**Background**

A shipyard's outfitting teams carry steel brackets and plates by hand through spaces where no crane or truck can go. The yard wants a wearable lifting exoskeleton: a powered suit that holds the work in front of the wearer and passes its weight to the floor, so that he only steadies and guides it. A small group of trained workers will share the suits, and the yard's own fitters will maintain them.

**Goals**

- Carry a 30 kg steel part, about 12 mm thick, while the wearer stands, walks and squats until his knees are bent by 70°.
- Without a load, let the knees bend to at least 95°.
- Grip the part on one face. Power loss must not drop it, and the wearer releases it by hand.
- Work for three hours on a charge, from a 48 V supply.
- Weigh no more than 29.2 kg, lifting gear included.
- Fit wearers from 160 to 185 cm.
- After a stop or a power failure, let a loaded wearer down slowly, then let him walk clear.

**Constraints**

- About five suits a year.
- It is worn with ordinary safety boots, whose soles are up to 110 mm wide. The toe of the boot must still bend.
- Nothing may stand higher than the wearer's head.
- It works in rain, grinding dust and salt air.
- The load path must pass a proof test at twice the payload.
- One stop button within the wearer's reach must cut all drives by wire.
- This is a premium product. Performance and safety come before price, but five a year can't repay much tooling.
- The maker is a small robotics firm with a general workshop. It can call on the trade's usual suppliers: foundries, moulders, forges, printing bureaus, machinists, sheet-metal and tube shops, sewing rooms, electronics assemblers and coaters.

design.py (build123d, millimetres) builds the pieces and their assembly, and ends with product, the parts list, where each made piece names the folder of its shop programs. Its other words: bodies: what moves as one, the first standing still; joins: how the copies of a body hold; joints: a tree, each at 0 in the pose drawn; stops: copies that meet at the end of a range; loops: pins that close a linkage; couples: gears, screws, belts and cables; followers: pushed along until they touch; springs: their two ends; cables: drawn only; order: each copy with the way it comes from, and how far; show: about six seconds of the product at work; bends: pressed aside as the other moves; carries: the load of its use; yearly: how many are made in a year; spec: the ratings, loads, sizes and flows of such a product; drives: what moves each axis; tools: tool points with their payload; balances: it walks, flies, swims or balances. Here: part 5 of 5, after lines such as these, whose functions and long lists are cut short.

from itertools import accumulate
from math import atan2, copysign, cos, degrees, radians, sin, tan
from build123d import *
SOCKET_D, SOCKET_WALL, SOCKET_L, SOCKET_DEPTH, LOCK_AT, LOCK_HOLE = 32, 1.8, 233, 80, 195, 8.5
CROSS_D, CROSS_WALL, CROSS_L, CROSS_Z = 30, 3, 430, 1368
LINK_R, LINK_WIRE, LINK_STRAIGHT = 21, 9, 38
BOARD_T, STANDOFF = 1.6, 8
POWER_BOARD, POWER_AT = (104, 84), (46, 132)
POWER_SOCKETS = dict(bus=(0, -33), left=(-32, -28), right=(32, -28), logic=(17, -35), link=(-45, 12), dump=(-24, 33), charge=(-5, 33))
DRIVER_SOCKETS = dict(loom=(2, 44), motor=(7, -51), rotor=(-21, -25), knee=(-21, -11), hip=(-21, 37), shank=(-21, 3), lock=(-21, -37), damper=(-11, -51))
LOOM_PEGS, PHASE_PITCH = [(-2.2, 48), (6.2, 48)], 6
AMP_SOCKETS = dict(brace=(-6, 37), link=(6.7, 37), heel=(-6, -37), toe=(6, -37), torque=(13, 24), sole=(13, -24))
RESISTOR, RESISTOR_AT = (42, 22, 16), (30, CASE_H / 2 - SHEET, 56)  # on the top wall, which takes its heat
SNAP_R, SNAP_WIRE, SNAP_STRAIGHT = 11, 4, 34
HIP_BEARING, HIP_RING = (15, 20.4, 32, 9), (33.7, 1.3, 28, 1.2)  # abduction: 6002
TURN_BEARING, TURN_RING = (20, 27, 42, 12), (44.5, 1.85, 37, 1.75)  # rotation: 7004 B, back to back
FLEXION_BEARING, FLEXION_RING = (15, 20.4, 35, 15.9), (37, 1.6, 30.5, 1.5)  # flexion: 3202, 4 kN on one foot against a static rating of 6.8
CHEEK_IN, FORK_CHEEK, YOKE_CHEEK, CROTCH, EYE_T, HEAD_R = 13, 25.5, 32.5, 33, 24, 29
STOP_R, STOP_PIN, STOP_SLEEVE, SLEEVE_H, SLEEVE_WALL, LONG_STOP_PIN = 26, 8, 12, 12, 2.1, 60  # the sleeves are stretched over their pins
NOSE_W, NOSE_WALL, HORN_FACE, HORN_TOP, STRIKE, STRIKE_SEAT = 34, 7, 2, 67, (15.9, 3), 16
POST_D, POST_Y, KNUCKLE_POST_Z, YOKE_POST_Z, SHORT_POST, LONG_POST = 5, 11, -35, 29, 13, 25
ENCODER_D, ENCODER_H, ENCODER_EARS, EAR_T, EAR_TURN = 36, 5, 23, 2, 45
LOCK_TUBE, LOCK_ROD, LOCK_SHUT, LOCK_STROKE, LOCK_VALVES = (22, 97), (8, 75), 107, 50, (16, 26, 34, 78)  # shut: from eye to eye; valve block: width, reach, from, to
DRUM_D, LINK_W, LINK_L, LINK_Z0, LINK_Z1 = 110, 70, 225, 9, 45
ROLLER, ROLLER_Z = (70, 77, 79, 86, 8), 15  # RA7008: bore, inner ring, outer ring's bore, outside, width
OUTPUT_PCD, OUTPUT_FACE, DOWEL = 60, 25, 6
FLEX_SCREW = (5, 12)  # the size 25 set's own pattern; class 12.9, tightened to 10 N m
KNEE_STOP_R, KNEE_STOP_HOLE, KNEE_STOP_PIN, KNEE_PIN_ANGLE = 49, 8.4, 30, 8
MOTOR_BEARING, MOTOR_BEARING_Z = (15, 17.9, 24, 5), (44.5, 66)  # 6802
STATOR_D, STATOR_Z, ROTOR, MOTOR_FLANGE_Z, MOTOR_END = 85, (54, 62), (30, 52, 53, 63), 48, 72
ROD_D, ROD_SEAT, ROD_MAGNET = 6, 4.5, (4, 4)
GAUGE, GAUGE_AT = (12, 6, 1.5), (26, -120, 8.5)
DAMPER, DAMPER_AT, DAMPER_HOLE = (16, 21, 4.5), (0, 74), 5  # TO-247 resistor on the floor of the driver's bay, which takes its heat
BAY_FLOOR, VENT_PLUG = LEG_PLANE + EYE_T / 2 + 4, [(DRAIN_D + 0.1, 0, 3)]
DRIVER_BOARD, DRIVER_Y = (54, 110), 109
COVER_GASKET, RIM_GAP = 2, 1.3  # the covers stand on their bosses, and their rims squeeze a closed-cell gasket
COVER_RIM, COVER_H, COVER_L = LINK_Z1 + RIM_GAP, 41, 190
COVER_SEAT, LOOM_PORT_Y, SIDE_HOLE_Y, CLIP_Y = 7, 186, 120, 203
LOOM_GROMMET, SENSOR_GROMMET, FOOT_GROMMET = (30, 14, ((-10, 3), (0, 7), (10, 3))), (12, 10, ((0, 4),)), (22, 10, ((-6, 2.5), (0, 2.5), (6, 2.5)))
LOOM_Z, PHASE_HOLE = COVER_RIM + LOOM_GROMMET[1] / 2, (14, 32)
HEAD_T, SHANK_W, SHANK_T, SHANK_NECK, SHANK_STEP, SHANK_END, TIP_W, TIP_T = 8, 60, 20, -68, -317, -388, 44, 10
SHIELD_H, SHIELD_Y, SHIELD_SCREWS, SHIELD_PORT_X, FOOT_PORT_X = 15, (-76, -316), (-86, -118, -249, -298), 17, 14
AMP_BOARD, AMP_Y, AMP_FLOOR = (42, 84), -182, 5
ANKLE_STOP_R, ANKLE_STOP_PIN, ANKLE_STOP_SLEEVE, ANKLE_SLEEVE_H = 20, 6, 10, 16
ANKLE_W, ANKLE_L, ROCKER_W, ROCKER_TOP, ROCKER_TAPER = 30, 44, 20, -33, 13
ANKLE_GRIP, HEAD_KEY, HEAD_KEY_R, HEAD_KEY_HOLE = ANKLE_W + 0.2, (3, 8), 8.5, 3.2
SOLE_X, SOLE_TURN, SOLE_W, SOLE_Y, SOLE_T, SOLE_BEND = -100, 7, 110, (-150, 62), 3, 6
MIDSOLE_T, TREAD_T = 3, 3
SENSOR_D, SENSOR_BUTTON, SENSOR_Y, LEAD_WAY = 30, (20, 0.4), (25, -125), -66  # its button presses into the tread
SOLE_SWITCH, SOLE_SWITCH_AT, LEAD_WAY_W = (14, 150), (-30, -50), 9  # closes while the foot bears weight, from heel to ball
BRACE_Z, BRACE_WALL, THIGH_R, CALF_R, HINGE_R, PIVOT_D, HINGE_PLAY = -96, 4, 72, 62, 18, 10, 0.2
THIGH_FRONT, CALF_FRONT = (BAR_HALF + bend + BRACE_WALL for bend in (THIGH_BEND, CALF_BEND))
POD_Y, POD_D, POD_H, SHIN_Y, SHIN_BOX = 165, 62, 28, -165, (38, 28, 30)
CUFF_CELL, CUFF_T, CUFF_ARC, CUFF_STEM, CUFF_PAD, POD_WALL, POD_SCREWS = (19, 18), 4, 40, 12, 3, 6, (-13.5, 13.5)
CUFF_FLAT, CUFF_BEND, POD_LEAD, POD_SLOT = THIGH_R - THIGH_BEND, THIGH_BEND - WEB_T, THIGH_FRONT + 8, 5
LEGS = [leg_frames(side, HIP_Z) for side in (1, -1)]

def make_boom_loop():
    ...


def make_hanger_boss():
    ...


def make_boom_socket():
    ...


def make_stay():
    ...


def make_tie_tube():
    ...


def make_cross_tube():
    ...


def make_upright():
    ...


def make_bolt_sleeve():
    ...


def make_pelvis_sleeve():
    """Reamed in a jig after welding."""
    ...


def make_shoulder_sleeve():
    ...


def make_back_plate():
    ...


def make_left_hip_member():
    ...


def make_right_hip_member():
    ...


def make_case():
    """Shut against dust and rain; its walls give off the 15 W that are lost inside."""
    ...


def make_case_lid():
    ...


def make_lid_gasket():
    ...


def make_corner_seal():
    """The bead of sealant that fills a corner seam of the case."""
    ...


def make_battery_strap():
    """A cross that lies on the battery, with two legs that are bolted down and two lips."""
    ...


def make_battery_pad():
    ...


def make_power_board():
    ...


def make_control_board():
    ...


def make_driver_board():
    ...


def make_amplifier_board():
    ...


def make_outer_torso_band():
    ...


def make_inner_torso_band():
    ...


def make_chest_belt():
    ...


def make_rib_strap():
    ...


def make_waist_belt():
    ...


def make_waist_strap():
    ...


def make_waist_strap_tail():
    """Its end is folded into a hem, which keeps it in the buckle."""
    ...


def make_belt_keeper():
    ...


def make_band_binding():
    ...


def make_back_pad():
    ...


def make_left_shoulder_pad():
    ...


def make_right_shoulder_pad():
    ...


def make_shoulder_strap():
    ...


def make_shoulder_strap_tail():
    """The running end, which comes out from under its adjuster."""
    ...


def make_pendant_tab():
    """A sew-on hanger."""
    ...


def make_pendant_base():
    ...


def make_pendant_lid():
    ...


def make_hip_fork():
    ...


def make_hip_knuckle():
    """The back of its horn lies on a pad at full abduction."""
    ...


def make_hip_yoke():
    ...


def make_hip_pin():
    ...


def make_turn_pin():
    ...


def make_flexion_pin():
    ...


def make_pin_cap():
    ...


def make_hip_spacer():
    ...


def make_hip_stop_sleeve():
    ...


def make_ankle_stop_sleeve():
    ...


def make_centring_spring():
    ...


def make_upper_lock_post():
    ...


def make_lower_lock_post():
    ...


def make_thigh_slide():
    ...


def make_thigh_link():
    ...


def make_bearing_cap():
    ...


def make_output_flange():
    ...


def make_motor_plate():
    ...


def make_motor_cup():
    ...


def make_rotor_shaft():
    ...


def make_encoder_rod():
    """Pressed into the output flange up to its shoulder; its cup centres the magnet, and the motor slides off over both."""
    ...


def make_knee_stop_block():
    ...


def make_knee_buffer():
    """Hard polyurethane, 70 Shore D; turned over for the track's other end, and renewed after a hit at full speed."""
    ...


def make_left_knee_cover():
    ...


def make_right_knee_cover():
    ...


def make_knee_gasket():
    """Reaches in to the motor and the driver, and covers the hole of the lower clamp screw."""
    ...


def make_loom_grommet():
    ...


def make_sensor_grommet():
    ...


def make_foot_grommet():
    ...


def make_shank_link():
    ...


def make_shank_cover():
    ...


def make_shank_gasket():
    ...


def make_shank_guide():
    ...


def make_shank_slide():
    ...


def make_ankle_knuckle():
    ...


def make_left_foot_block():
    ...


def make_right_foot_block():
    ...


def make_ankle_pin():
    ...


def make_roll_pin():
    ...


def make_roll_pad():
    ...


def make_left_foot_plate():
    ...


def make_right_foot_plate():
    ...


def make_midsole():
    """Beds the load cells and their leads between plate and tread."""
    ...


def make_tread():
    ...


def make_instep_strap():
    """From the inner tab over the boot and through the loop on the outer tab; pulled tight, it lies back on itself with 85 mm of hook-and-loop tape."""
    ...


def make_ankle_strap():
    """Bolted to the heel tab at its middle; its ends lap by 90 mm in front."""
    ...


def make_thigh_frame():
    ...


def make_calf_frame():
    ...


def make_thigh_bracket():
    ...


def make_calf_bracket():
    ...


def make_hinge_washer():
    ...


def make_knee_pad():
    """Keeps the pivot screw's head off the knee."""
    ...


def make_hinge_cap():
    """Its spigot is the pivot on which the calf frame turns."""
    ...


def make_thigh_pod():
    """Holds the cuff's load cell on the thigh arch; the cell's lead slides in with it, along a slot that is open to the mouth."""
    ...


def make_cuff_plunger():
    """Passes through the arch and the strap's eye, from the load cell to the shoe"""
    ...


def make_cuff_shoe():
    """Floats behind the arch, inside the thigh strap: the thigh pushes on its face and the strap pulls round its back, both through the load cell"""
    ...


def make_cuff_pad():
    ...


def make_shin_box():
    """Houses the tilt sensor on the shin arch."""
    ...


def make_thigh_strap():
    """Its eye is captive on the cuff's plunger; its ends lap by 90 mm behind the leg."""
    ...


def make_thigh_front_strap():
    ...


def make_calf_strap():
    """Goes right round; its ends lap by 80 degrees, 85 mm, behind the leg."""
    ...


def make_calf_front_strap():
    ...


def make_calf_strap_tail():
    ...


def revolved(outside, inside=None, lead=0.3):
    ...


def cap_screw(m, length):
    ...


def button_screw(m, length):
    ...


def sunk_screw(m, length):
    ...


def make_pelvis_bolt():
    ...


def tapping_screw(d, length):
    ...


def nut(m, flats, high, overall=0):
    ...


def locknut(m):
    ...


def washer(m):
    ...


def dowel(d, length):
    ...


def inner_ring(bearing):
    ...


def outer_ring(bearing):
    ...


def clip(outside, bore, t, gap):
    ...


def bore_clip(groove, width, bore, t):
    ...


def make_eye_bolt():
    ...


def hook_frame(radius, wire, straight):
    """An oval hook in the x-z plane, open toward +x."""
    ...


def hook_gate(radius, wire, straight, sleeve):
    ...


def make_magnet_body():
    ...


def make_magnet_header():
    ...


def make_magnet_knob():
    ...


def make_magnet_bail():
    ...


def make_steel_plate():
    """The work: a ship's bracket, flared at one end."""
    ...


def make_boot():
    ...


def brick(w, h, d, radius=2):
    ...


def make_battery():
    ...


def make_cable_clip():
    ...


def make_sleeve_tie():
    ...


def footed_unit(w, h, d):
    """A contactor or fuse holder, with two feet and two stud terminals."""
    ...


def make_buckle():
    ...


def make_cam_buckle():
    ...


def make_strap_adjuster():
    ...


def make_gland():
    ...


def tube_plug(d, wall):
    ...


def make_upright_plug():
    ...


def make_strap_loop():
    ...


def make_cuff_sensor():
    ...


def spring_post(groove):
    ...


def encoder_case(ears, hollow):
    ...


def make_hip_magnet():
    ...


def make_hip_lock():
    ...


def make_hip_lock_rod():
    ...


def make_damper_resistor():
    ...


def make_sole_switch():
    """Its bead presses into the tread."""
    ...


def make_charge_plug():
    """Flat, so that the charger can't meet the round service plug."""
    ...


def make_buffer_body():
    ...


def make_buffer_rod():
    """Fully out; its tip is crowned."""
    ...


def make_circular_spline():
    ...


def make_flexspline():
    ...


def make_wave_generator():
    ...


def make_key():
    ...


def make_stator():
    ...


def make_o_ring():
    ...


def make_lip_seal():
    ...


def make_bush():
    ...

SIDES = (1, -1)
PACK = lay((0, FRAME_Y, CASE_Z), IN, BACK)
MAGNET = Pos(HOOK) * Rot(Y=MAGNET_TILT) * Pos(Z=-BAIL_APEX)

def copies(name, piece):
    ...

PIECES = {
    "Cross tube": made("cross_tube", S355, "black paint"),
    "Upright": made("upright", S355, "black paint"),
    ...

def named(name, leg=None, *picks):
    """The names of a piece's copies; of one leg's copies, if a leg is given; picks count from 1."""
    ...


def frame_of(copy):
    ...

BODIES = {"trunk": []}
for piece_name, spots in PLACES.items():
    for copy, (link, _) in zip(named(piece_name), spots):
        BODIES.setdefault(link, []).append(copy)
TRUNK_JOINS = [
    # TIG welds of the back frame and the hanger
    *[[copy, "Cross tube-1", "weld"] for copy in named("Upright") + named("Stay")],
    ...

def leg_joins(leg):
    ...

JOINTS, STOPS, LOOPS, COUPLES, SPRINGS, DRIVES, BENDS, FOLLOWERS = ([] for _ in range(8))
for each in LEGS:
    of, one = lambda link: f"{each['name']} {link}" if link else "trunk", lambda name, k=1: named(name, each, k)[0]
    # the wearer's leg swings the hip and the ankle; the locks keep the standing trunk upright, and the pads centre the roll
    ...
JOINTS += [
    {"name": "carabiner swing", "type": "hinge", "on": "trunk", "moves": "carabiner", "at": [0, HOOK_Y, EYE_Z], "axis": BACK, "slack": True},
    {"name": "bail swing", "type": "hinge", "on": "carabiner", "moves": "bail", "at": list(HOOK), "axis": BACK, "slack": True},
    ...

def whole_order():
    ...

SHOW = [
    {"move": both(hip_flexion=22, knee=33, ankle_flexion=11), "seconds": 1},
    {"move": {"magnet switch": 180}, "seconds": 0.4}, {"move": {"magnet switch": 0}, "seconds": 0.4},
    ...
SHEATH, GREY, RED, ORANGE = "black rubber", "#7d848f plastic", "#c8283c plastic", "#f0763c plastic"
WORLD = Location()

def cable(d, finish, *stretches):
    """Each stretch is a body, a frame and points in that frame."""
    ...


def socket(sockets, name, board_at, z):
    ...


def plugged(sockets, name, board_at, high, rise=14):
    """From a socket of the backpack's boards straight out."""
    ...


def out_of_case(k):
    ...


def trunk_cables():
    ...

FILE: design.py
def leg_cables(leg):
    s, of = leg["side"], lambda link: f"{leg['name']} {link}"
    mirrored = lambda points: [(s * x, y, z) for x, y, z in points]
    own = lambda link, frame, *points: (of(link), leg[frame], *mirrored(points))
    thigh, shank = (lambda *points: (of("thigh"), leg["upper"], *points)), (lambda *points: (of("shank"), leg["lower"], *points))
    driver = lambda name, z=6, dx=0: socket(DRIVER_SOCKETS, name, (dx, DRIVER_Y), LINK_Z1 + BOARD_T + z)
    amplifier = lambda name: socket(AMP_SOCKETS, name, (0, AMP_Y), SHANK_T + BOARD_T + 2.5)
    side_z, lane = (rim + SENSOR_GROMMET[1] / 2 for rim in (COVER_RIM, SHANK_T + RIM_GAP))
    through_top = lambda k: own("thigh", "upper", *[(LOOM_GROMMET[2][k][0], y, LOOM_Z) for y in (CLIP_Y + 10, LOOM_PORT_Y + 6, LOOM_PORT_Y - 6)])
    in_case = [(6, 98, 62), (-30, 56, 76), (-72, 28, 60)] if s > 0 else [(80, 98, 62), (70, 62, 80), (68, 32, 66)]
    pod, shin, bed, crossing = POD_LEAD, CALF_FRONT + 14, -MIDSOLE_T / 2, sum(SHIELD_SCREWS[:2]) / 2
    (x, y), bay = PHASE_HOLE, BAY_FLOOR + DAMPER[2] / 2
    return [
        cable(7, SHEATH, ("trunk", PACK, *plugged(POWER_SOCKETS, leg["name"], POWER_AT, 13), *in_case, *out_of_case(0 if s > 0 else -1)),
              ("trunk", WORLD, *mirrored([(156, 128, 1145), (172, 196, 1048), (190, 226, 986), (202, 208, 915), (214, 120, 880), (226, -10, 900)])),
              own("thigh", "thigh", (20, 72, -90), (30, 36, -170)), through_top(1), thigh((DRIVER_SOCKETS["loom"][0], DRIVER_Y + DRIVER_BOARD[1] / 2 + 4, LOOM_Z), driver("loom"))),
        *[cable(2, finish, thigh((x + k * 2.2, y, STATOR_Z[1] + 3.5), (x + k * 2.2, y + 1, 73.5), (x + k * 2.4, y + 8, 78), (11 + k * 4, 51, 74), driver("motor", 15, k * PHASE_PITCH), driver("motor", 0, k * PHASE_PITCH)))
          for k, finish in ((-1, RED), (0, SHEATH), (1, GREY))],
        cable(2.5, GREY, thigh((-12, 13.4, MOTOR_END + 2.5), (-17, 40, 75), (-20, 66, 70), driver("rotor", 15), driver("rotor"))),
        cable(2.5, GREY, thigh((-9, 15.6, MOTOR_END + 7.5), (-12, 45, 79), (-17, 80, 73), driver("knee", 16), driver("knee"))),
        *[cable(2, SHEATH, thigh((-k * 5, DAMPER_AT[1] + DAMPER[1] - DAMPER_HOLE, bay), (-6 - k * 3, 97 - k * 2, bay), (-14 + k * 3, 88, bay), (-12 + k * 3, 68, bay),
                                 driver("damper", -BOARD_T, k * PHASE_PITCH / 2))) for k in SIDES],
        # the hip's encoder and lock: each lead hangs in a loop behind the thigh, which the longest thigh at full flexion doesn't use up
        cable(3, GREY, own("yoke", "yoke", (YOKE_CHEEK + 2.5, 12.7, -12.7), (35, 36, -30)), own("thigh", "thigh", (30, 82, -62), (30, 104, -120), (34, 76, -172), (30, 26, -186)),
              through_top(2), thigh((s * 7 - 3, 166, 60), (-14, 156, 66), driver("hip", 15), driver("hip"))),
        cable(3, SHEATH, (of("lock tube"), frame_of(*named("Hip lock", leg)), *[(0, 7 - LOCK_VALVES[1], LOCK_VALVES[3] + z) for z in (0, 12)]),
              own("thigh", "thigh", (50, 34, -98), (52, 74, -120), (54, 66, -164), (50, 16, -176), (38, -8, -194)),
              through_top(0), thigh((-s * 7 - 3, 166, 61), (-8, 140, 70), (-9, 96, 66), driver("lock", 15), driver("lock"))),
        # across the knee, in a loop that is still slack on a straight leg
        cable(4, SHEATH, thigh(driver("shank"), driver("shank", 16), (-8, SIDE_HOLE_Y - 8, 70), (s * 4, SIDE_HOLE_Y - 2, 60)),
              own("thigh", "upper", (22, SIDE_HOLE_Y, side_z), (42, SIDE_HOLE_Y, side_z), (82, 116, 50), (122, 78, 44)),
              own("shank", "lower", (120, -46, 36), (80, -52, 30), (44, -52, lane), (22, -60, lane), *[(SHIELD_PORT_X, SHIELD_Y[0] + run, lane) for run in (4, -2, -10)]),
              shank((8 + s * 8, crossing, lane + 3), (13, SHIELD_SCREWS[1] - 2, lane), amplifier("link"))),
        # the cuff's sensor, in a slack loop inside the knee, to the shin box; from there both sensors to the amplifier
        cable(4, GREY, own("thigh", "upper", (-pod, POD_Y, BRACE_Z - CUFF_CELL[0] / 2), (-pod, POD_Y, BRACE_Z - 34), (-70, 140, -168), (-30, 60, -198), (20, -40, -235)),
              own("shank", "lower", (-15, -135, -250), (-52, -168, -205), (-shin, SHIN_Y, BRACE_Z - 36), (-shin, SHIN_Y, BRACE_Z - 15), (-shin - 8, SHIN_Y, BRACE_Z - 4))),
        cable(4, GREY, own("shank", "lower", (-shin - 8, SHIN_Y, BRACE_Z + 4), (-shin, SHIN_Y, BRACE_Z + 15), (-shin + 4, SHIN_Y + 2, BRACE_Z + 34), (-48, -125, -28), (-40, -78, 8),
                           (-32, -58, lane - 2), *[(-SHIELD_PORT_X, SHIELD_Y[0] + run, lane) for run in (4, -2, -10)]),
              shank((-8 - s * 8, crossing, lane - 2), (-13, SHIELD_SCREWS[1] - 2, lane), amplifier("brace"))),
        # both half bridges end in one plug
        *[cable(2, GREY, shank((k * (GAUGE_AT[0] - GAUGE[2]), *GAUGE_AT[1:]), (k * 17, GAUGE_AT[1] - 2, 14), (k * 14, -130, lane + 2), (AMP_SOCKETS["torque"][0] + k, AMP_Y + 35, lane + 4), amplifier("torque")))
          for k in SIDES],
        # the foot's leads cross the ankle on its axis; the loop above it lets the shank out to its longest
        *[cable(2.5, SHEATH, own("foot", "sole", *start, *[(way, LEAD_WAY - k * 2.8, bed) for way in (11, 20, SOLE_W / 2, SOLE_W / 2 + 8)], (84, -70 - k * 2.8, 14)),
                own("foot", "foot", (16, -52 - k * 2.8, 26), (27, -26 - k * 2.8, 48)), own("ankle", "ankle", (24, -k * 2.8, 0)),
                own("shank", "lower", (40 - k * 2.8, -476, 4), (94 - k * 2.8, -448, -20), (102 - k * 2.8, -394, -20), (50 - k * 2.8, -362, 12)),
                shank(*[(FOOT_PORT_X + FOOT_GROMMET[2][k + 1][0], SHIELD_Y[1] + run, lane) for run in (-14, 0, 16, 70)], (AMP_SOCKETS[name][0], AMP_Y - 50, lane), amplifier(name)))
          for k, name, start in ((-1, "heel", [(0, SENSOR_Y[0] - SENSOR_D / 2, bed), (0, LEAD_WAY + 14, bed)]),
                                 (0, "sole", [(SOLE_SWITCH_AT[0] + SOLE_SWITCH[0] / 2, LEAD_WAY, bed)]),
                                 (1, "toe", [(0, SENSOR_Y[1] + SENSOR_D / 2, bed), (0, LEAD_WAY - 14, bed)]))],
    ]


# the pull cord of the right boot's strap
BOOT_CORD = cable(6, ORANGE, ("right foot", LEGS[1]["sole"], (63, -118, 58), (50, -92, 98), (53, -52, 96), (57, -14, 84), (60, -6, 62), (60, -30, 58), (57, -62, 80), (40, -80, 112)))
CABLES = trunk_cables() + [each for leg in LEGS for each in leg_cables(leg)] + [BOOT_CORD]


if __name__ == "__main__":
    assembly = Compound(children=[
        *copies("Cross tube", make_cross_tube()),  # Cross tube
        *copies("Upright", make_upright()),  # Upright
        *copies("Bolt sleeve", make_bolt_sleeve()),  # Bolt sleeve
        *copies("Pelvis sleeve", make_pelvis_sleeve()),  # Pelvis sleeve
        *copies("Stay", make_stay()),  # Stay
        *copies("Tie tube", make_tie_tube()),  # Tie tube
        *copies("Boom socket", make_boom_socket()),  # Boom socket
        *copies("Cross tube plug", tube_plug(CROSS_D, CROSS_WALL)),  # Cross tube plug
        *copies("Socket plug", tube_plug(SOCKET_D, SOCKET_WALL)),  # Socket plug
        *copies("Upright plug", make_upright_plug()),  # Upright plug
        *copies("Boom loop", make_boom_loop()),  # Boom loop
        *copies("Hanger boss", make_hanger_boss()),  # Hanger boss
        *copies("Eye bolt", make_eye_bolt()),  # Eye bolt
        *copies("Shoulder sleeve", make_shoulder_sleeve()),  # Shoulder sleeve
        *copies("Sleeve tie", make_sleeve_tie()),  # Sleeve tie
        *copies("Lock bolt", button_screw(8, 45)),  # Lock bolt
        *copies("Frame nut", locknut(8)),  # Frame nut
        *copies("Back plate", make_back_plate()),  # Back plate
        *copies("Left hip member", make_left_hip_member()),  # Left hip member
        *copies("Right hip member", make_right_hip_member()),  # Right hip member
        *copies("Frame bolt", button_screw(8, 60)),  # Frame bolt
        *copies("Frame washer", washer(8)),  # Frame washer
        *copies("Pelvis bolt", make_pelvis_bolt()),  # Pelvis bolt
        *copies("Case", make_case()),  # Case
        *copies("Corner seal", make_corner_seal()),  # Corner seal
        *copies("Case lid", make_case_lid()),  # Case lid
        *copies("Lid gasket", make_lid_gasket()),  # Lid gasket
        *copies("Clinch nut", revolved([(5.4, -0.9, 0), (7.9, 0, 2)], [(4, -0.9, 2)], 0)),  # Clinch nut
        *copies("Lid screw", button_screw(4, 8)),  # Lid screw
        *copies("Stud", revolved([(4, 0, 10)])),  # Stud
        *copies("Stud nut", locknut(4)),  # Stud nut
        *copies("Standoff", revolved([(4.2, 0, STANDOFF)], [(3, 0, STANDOFF)], 0)),  # Standoff
        *copies("Pack board screw", button_screw(3, 6)),  # Pack board screw
        *copies("Power board", make_power_board()),  # Power board
        *copies("Control board", make_control_board()),  # Control board
        *copies("Battery pad", make_battery_pad()),  # Battery pad
        *copies("Battery", make_battery()),  # Battery
        *copies("Battery strap", make_battery_strap()),  # Battery strap
        *copies("Contactor", footed_unit(40, 34, 42)),  # Contactor
        *copies("Fuse", footed_unit(38, 18, 20)),  # Fuse
        *copies("Brake resistor", footed_unit(*RESISTOR)),  # Brake resistor
        *copies("Main switch", revolved([(26, -28, 0), (12, 0, 10), (6, 10, 26)])),  # Main switch
        *copies("Panel nut", nut(12, 18, 6)),  # Panel nut
        *copies("Gland", make_gland()),  # Gland
        *copies("Gland nut", nut(12, 18, 6)),  # Gland nut
        *copies("Harness nut", locknut(5)),  # Harness nut
        *copies("Harness washer", washer(5)),  # Harness washer
        *copies("Harness screw", button_screw(5, 20)),  # Harness screw
        *copies("Outer torso band", make_outer_torso_band()),  # Outer torso band
        *copies("Inner torso band", make_inner_torso_band()),  # Inner torso band
        *copies("Back pad", make_back_pad()),  # Back pad
        *copies("Chest belt", make_chest_belt()),  # Chest belt
        *copies("Rib strap", make_rib_strap()),  # Rib strap
        *copies("Chest buckle", make_cam_buckle()),  # Chest buckle
        *copies("Waist belt", make_waist_belt()),  # Waist belt
        *copies("Waist strap", make_waist_strap()),  # Waist strap
        *copies("Waist buckle", make_buckle()),  # Waist buckle
        *copies("Waist strap tail", make_waist_strap_tail()),  # Waist strap tail
        *copies("Belt keeper", make_belt_keeper()),  # Belt keeper
        *copies("Band binding", make_band_binding()),  # Band binding
        *copies("Left shoulder pad", make_left_shoulder_pad()),  # Left shoulder pad
        *copies("Right shoulder pad", make_right_shoulder_pad()),  # Right shoulder pad
        *copies("Shoulder strap", make_shoulder_strap()),  # Shoulder strap
        *copies("Strap adjuster", make_strap_adjuster()),  # Strap adjuster
        *copies("Shoulder strap tail", make_shoulder_strap_tail()),  # Shoulder strap tail
        *copies("Pendant tab", make_pendant_tab()),  # Pendant tab
        *copies("Snap hook", hook_frame(SNAP_R, SNAP_WIRE, SNAP_STRAIGHT)),  # Snap hook
        *copies("Snap hook gate", hook_gate(SNAP_R, SNAP_WIRE, SNAP_STRAIGHT, 5)),  # Snap hook gate
        *copies("Lead plug", revolved([(8, 0, 10), (14, 10, 36)], lead=1)),  # Lead plug
        *copies("Charge plug", make_charge_plug()),  # Charge plug
        *copies("Pendant base", make_pendant_base()),  # Pendant base
        *copies("Pendant lid", make_pendant_lid()),  # Pendant lid
        *copies("Pendant screw", tapping_screw(2.9, 13)),  # Pendant screw
        *copies("Stop button", revolved([(12, -24, 0), (15, 0, 3), (9, 3, 8), (19, 8, 14)], lead=1)),  # Stop button
        *copies("Start button", revolved([(12, -20, 0), (15, 0, 2), (9, 2, 4)])),  # Start button
        *copies("Carabiner", hook_frame(LINK_R, LINK_WIRE, LINK_STRAIGHT)),  # Carabiner
        *copies("Carabiner gate", hook_gate(LINK_R, LINK_WIRE, LINK_STRAIGHT, 13)),  # Carabiner gate
        *copies("Magnet bail", make_magnet_bail()),  # Magnet bail
        *copies("Magnet body", make_magnet_body()),  # Magnet body
        *copies("Magnet header", make_magnet_header()),  # Magnet header
        *copies("Magnet knob", make_magnet_knob()),  # Magnet knob
        *copies("Steel plate", make_steel_plate()),  # Steel plate
        *copies("Hip fork", make_hip_fork()),  # Hip fork
        *copies("Fork screw", sunk_screw(6, 25)),  # Fork screw
        *copies("Hip knuckle", make_hip_knuckle()),  # Hip knuckle
        *copies("Hip yoke", make_hip_yoke()),  # Hip yoke
        *copies("Thigh slide", make_thigh_slide()),  # Thigh slide
        *copies("Hip bearing outer", outer_ring(HIP_BEARING)),  # Hip bearing outer
        *copies("Hip bearing inner", inner_ring(HIP_BEARING)),  # Hip bearing inner
        *copies("Turn bearing outer", outer_ring(TURN_BEARING)),  # Turn bearing outer
        *copies("Turn bearing inner", inner_ring(TURN_BEARING)),  # Turn bearing inner
        *copies("Flexion bearing outer", outer_ring(FLEXION_BEARING)),  # Flexion bearing outer
        *copies("Flexion bearing inner", inner_ring(FLEXION_BEARING)),  # Flexion bearing inner
        *copies("Hip circlip", bore_clip(*HIP_RING)),  # Hip circlip
        *copies("Turn circlip", bore_clip(*TURN_RING)),  # Turn circlip
        *copies("Flexion circlip", bore_clip(*FLEXION_RING)),  # Flexion circlip
        *copies("Hip pin", make_hip_pin()),  # Hip pin
        *copies("Hip nut", locknut(12)),  # Hip nut
        *copies("Turn pin", make_turn_pin()),  # Turn pin
        *copies("Flexion pin", make_flexion_pin()),  # Flexion pin
        *copies("Pin cap", make_pin_cap()),  # Pin cap
        *copies("Hip spacer", make_hip_spacer()),  # Hip spacer
        *copies("Horn pad", make_roll_pad()),  # Horn pad
        *copies("Hip stop pin", dowel(STOP_PIN, LONG_STOP_PIN)),  # Hip stop pin
        *copies("Hip stop sleeve", make_hip_stop_sleeve()),  # Hip stop sleeve
        *copies("Turn stop pin", dowel(STOP_PIN, 2 * SLEEVE_H)),  # Turn stop pin
        *copies("Short spring post", spring_post(SHORT_POST)),  # Short spring post
        *copies("Long spring post", spring_post(LONG_POST)),  # Long spring post
        *copies("Abduction spring", make_buffer_body()),  # Abduction spring
        *copies("Abduction spring rod", make_buffer_rod()),  # Abduction spring rod
        *copies("Abduction spring screw", button_screw(6, 12)),  # Abduction spring screw
        *copies("Strike pad", revolved([(STRIKE[0], 0, STRIKE[1])])),  # Strike pad
        *copies("Centring spring", make_centring_spring()),  # Centring spring
        *copies("Hip magnet", make_hip_magnet()),  # Hip magnet
        *copies("Absolute encoder", encoder_case(EAR_T, [(21, 2.5)])),  # Absolute encoder
        *copies("Hip encoder screw", cap_screw(3, 8)),  # Hip encoder screw
        *copies("Upper lock post", make_upper_lock_post()),  # Upper lock post
        *copies("Lower lock post", make_lower_lock_post()),  # Lower lock post
        *copies("Post clip", clip(12, 6, 0.7, 5)),  # Post clip
        *copies("Hip lock", make_hip_lock()),  # Hip lock
        *copies("Hip lock rod", make_hip_lock_rod()),  # Hip lock rod
        *copies("Thigh link", make_thigh_link()),  # Thigh link
        *copies("Bearing cap", make_bearing_cap()),  # Bearing cap
        *copies("Lip seal", make_lip_seal()),  # Lip seal
        *copies("Circular spline", make_circular_spline()),  # Circular spline
        *copies("Motor plate", make_motor_plate()),  # Motor plate
        *copies("Motor cup", make_motor_cup()),  # Motor cup
        *copies("Lead grommet", revolved([(8, -6, 0), (10, 0, 0.8)], [(6.8, -6, 0.8)], 0)),  # Lead grommet
        *copies("Stator", make_stator()),  # Stator
        *copies("Left knee cover", make_left_knee_cover()),  # Left knee cover
        *copies("Right knee cover", make_right_knee_cover()),  # Right knee cover
        *copies("Knee gasket", make_knee_gasket()),  # Knee gasket
        *copies("Loom grommet", make_loom_grommet()),  # Loom grommet
        *copies("Sensor grommet", make_sensor_grommet()),  # Sensor grommet
        *copies("Foot grommet", make_foot_grommet()),  # Foot grommet
        *copies("Vent plug", revolved(VENT_PLUG)),  # Vent plug
        *copies("Cable clip", make_cable_clip()),  # Cable clip
        *copies("Rotor shaft", make_rotor_shaft()),  # Rotor shaft
        *copies("Rotor", revolved([(ROTOR[1], *ROTOR[2:])], [(ROTOR[0], *ROTOR[2:])])),  # Rotor
        *copies("Wave generator", make_wave_generator()),  # Wave generator
        *copies("Key", make_key()),  # Key
        *copies("Encoder disc", revolved([(24, 73, 76)], [(10, 73, 76)])),  # Encoder disc

        *copies("Output flange", make_output_flange()),  # Output flange
        *copies("Flexspline", make_flexspline()),  # Flexspline
        *copies("Encoder rod", make_encoder_rod()),  # Encoder rod
        *copies("Shank link", make_shank_link()),  # Shank link
        *copies("Strain gauge", brick(*GAUGE)),  # Strain gauge
        *copies("Shank cover", make_shank_cover()),  # Shank cover
        *copies("Shank gasket", make_shank_gasket()),  # Shank gasket
        *copies("Shank guide", make_shank_guide()),  # Shank guide
        *copies("Thigh clamp screw", cap_screw(6, 30)),  # Thigh clamp screw
        *copies("Roller bearing outer", revolved([(ROLLER[3], 0, ROLLER[4])], [(ROLLER[2], 0, ROLLER[4])])),  # Roller bearing outer
        *copies("Roller bearing inner", revolved([(ROLLER[1], 0, 1), (ROLLER[2] - 0.1, 1, ROLLER[4] - 1), (ROLLER[1], ROLLER[4] - 1, ROLLER[4])], [(ROLLER[0], 0, ROLLER[4])])),  # Roller bearing inner
        *copies("Cap screw", sunk_screw(3, 10)),  # Cap screw
        *copies("Knee stop pin", dowel(STOP_PIN, KNEE_STOP_PIN)),  # Knee stop pin
        *copies("Knee stop block", make_knee_stop_block()),  # Knee stop block
        *copies("Knee buffer", make_knee_buffer()),  # Knee buffer
        *copies("Spline screw", cap_screw(3, 12)),  # Spline screw
        *copies("Flexspline screw", cap_screw(*FLEX_SCREW)),  # Flexspline screw
        *copies("Output screw", cap_screw(5, 16)),  # Output screw
        *copies("Output dowel", dowel(DOWEL, 20)),  # Output dowel
        *copies("O-ring", make_o_ring()),  # O-ring
        *copies("Motor screw", cap_screw(3, 12)),  # Motor screw
        *copies("Motor bearing outer", outer_ring(MOTOR_BEARING)),  # Motor bearing outer
        *copies("Motor bearing inner", inner_ring(MOTOR_BEARING)),  # Motor bearing inner
        *copies("Shaft circlip", clip(18, 13.4, 1, 3)),  # Shaft circlip
        *copies("Motor encoder", encoder_case(ENCODER_H, [(26, 4.4), (8, ENCODER_H)])),  # Motor encoder
        *copies("Knee magnet", revolved([(ROD_MAGNET[0], 0, ROD_MAGNET[1])], lead=0)),  # Knee magnet
        *copies("Encoder screw", cap_screw(3, 12)),  # Encoder screw
        *copies("Driver board", make_driver_board()),  # Driver board
        *copies("Damper resistor", make_damper_resistor()),  # Damper resistor
        *copies("Damper screw", button_screw(3, 10)),  # Damper screw
        *copies("Board screw", button_screw(3, 8)),  # Board screw
        *copies("Cover screw", cap_screw(3, 12)),  # Cover screw
        *copies("Amplifier board", make_amplifier_board()),  # Amplifier board
        *copies("Guide screw", cap_screw(5, 12)),  # Guide screw
        *copies("Shank clamp screw", cap_screw(6, 35)),  # Shank clamp screw
        *copies("Thigh frame", make_thigh_frame()),  # Thigh frame
        *copies("Thigh bracket", make_thigh_bracket()),  # Thigh bracket
        *copies("Brace screw", sunk_screw(5, 45)),  # Brace screw
        *copies("Thigh front strap", make_thigh_front_strap()),  # Thigh front strap
        *copies("Thigh strap", make_thigh_strap()),  # Thigh strap
        *copies("Calf frame", make_calf_frame()),  # Calf frame
        *copies("Calf bracket", make_calf_bracket()),  # Calf bracket
        *copies("Calf front strap", make_calf_front_strap()),  # Calf front strap
        *copies("Calf strap", make_calf_strap()),  # Calf strap
        *copies("Hinge cap", make_hinge_cap()),  # Hinge cap
        *copies("Hinge washer", make_hinge_washer()),  # Hinge washer
        *copies("Pivot washer", washer(5)),  # Pivot washer
        *copies("Pivot screw", tapping_screw(4.2, 16)),  # Pivot screw
        *copies("Knee pad", make_knee_pad()),  # Knee pad
        *copies("Thigh pod", make_thigh_pod()),  # Thigh pod
        *copies("Cuff sensor", make_cuff_sensor()),  # Cuff sensor
        *copies("Cuff plunger", make_cuff_plunger()),  # Cuff plunger
        *copies("Cuff shoe", make_cuff_shoe()),  # Cuff shoe
        *copies("Cuff pad", make_cuff_pad()),  # Cuff pad
        *copies("Cuff screw", sunk_screw(5, 20)),  # Cuff screw
        *copies("Cell screw", button_screw(5, 12)),  # Cell screw
        *copies("Pod screw", tapping_screw(2.9, 13)),  # Pod screw
        *copies("Shin box", make_shin_box()),  # Shin box
        *copies("Tilt sensor", brick(24, 18, 7)),  # Tilt sensor
        *copies("Calf strap tail", make_calf_strap_tail()),  # Calf strap tail
        *copies("Shank slide", make_shank_slide()),  # Shank slide
        *copies("Bush", make_bush()),  # Bush
        *copies("Ankle knuckle", make_ankle_knuckle()),  # Ankle knuckle
        *copies("Ankle pin", make_ankle_pin()),  # Ankle pin
        *copies("Ankle pin dowel", dowel(*HEAD_KEY)),  # Ankle pin dowel
        *copies("Ankle washer", washer(6)),  # Ankle washer
        *copies("Ankle stop pin", dowel(ANKLE_STOP_PIN, ANKLE_W)),  # Ankle stop pin
        *copies("Ankle stop sleeve", make_ankle_stop_sleeve()),  # Ankle stop sleeve
        *copies("Ankle nut", locknut(6)),  # Ankle nut
        *copies("Left foot block", make_left_foot_block()),  # Left foot block
        *copies("Right foot block", make_right_foot_block()),  # Right foot block
        *copies("Roll pin", make_roll_pin()),  # Roll pin
        *copies("Roll pad", make_roll_pad()),  # Roll pad
        *copies("Flange nut", locknut(5)),  # Flange nut
        *copies("Left foot plate", make_left_foot_plate()),  # Left foot plate
        *copies("Right foot plate", make_right_foot_plate()),  # Right foot plate
        *copies("Block screw", button_screw(5, 12)),  # Block screw
        *copies("Flange screw", button_screw(5, 16)),  # Flange screw
        *copies("Midsole", make_midsole()),  # Midsole
        *copies("Tread", make_tread()),  # Tread
        *copies("Foot sensor", revolved([(SENSOR_D, 0, MIDSOLE_T - 0.5), (SENSOR_BUTTON[0], MIDSOLE_T - 0.5, MIDSOLE_T + SENSOR_BUTTON[1])])),  # Foot sensor
        *copies("Sole switch", make_sole_switch()),  # Sole switch
        *copies("Boot", make_boot()),  # Boot
        *copies("Instep strap", make_instep_strap()),  # Instep strap
        *copies("Strap loop", make_strap_loop()),  # Strap loop
        *copies("Ankle strap", make_ankle_strap()),  # Ankle strap
        *copies("Strap washer", washer(5)),  # Strap washer
        *copies("Strap screw", button_screw(5, 14)),  # Strap screw
        *copies("Strap nut", locknut(5)),  # Strap nut
    ])

product = {
    "name": "Shipyard wearable lifting exoskeleton",
    "yearly": 5,
    "pieces": PIECES,
    "bodies": BODIES,
    "joins": TRUNK_JOINS + [join for leg in LEGS for join in leg_joins(leg)],
    "joints": JOINTS,
    "stops": STOPS,
    "loops": LOOPS,
    "couples": COUPLES,
    "followers": FOLLOWERS,
    "springs": SPRINGS,
    "bends": BENDS,
    "drives": DRIVES,
    "tools": [{"on": "Magnet body-1", "at": list(MAGNET.position), "payload_kg": 30}],
    "balances": True,
    # 48 V, 20 A peak: battery, 30 A fuse, main switch, contactor, power board; from there by a 10 A fuse and the black loom (with CAN and the stop pair) to each driver board.
    # 12 V, 1 A: made on the power board from the lead ahead of the contactor; feeds the control board and the stop circuit.
    # Stop circuit, 12 V, 0.25 A: 0.5 A fuse, the brake resistor's thermostat, the stop button's first contact, RUN; RETURN, its second contact, ground. Between RUN and RETURN
    # lie the coils of the contactor and the precharge relay, and on each driver the optocoupler that enables its bridge and valves. Either contact cuts them all, by wire.
    # 12 V, 5 V and 3.3 V, 0.5 A: made on each driver board, for its gate drivers, its controller, three encoders, the hip lock's two valves (0.1 A each) and the amplifier board.
    # Knee motor: three leads to its driver's bridge, 8 A rated and 18.5 A peak, of which the loom carries 10 A at most. No brake: whenever the bridge is off and the sole switch
    # is pressed, a transistor that the motor itself powers loads the windings with the damper resistor. A knee under 55 N m sinks at 70 degrees a second; a lifted leg swings free.
    # What the knees feed back while they run, 440 W at most, goes to the battery or, by a 2.5 A slow fuse, to the brake resistor; its thermostat has a lead to the control board.
    # Motor, knee and hip encoders and hip lock: a lead each to the driver. Foot, cuff, torque and tilt sensors and sole switch: to the amplifier board, and by the lead across the knee.
    # Stop and start buttons: pendant cable to the control board. Battery: data lead to the control board. Orange lead: service port, with the round plug.
    # Charging, 3 A: the red lead with the flat plug to the power board, through a diode that leaves the plug dead and a 5 A fuse, then by the main switch and fuse to the battery.
    "cables": CABLES,
    "order": whole_order(),
    "show": SHOW,
    "carries": [{"on": ["Eye bolt-1"], "newtons": 300}],
    # 28 kg for the suit, and 1.2 kg for the magnet and carabiner
    "spec": {"grams": 29200, "volts": 48, "watts": 180, "run_hours": 3,
             "loads": [{"joint": "left knee", "newton_metres": 110}, {"joint": "left hip abduction", "newton_metres": 100}]},
}
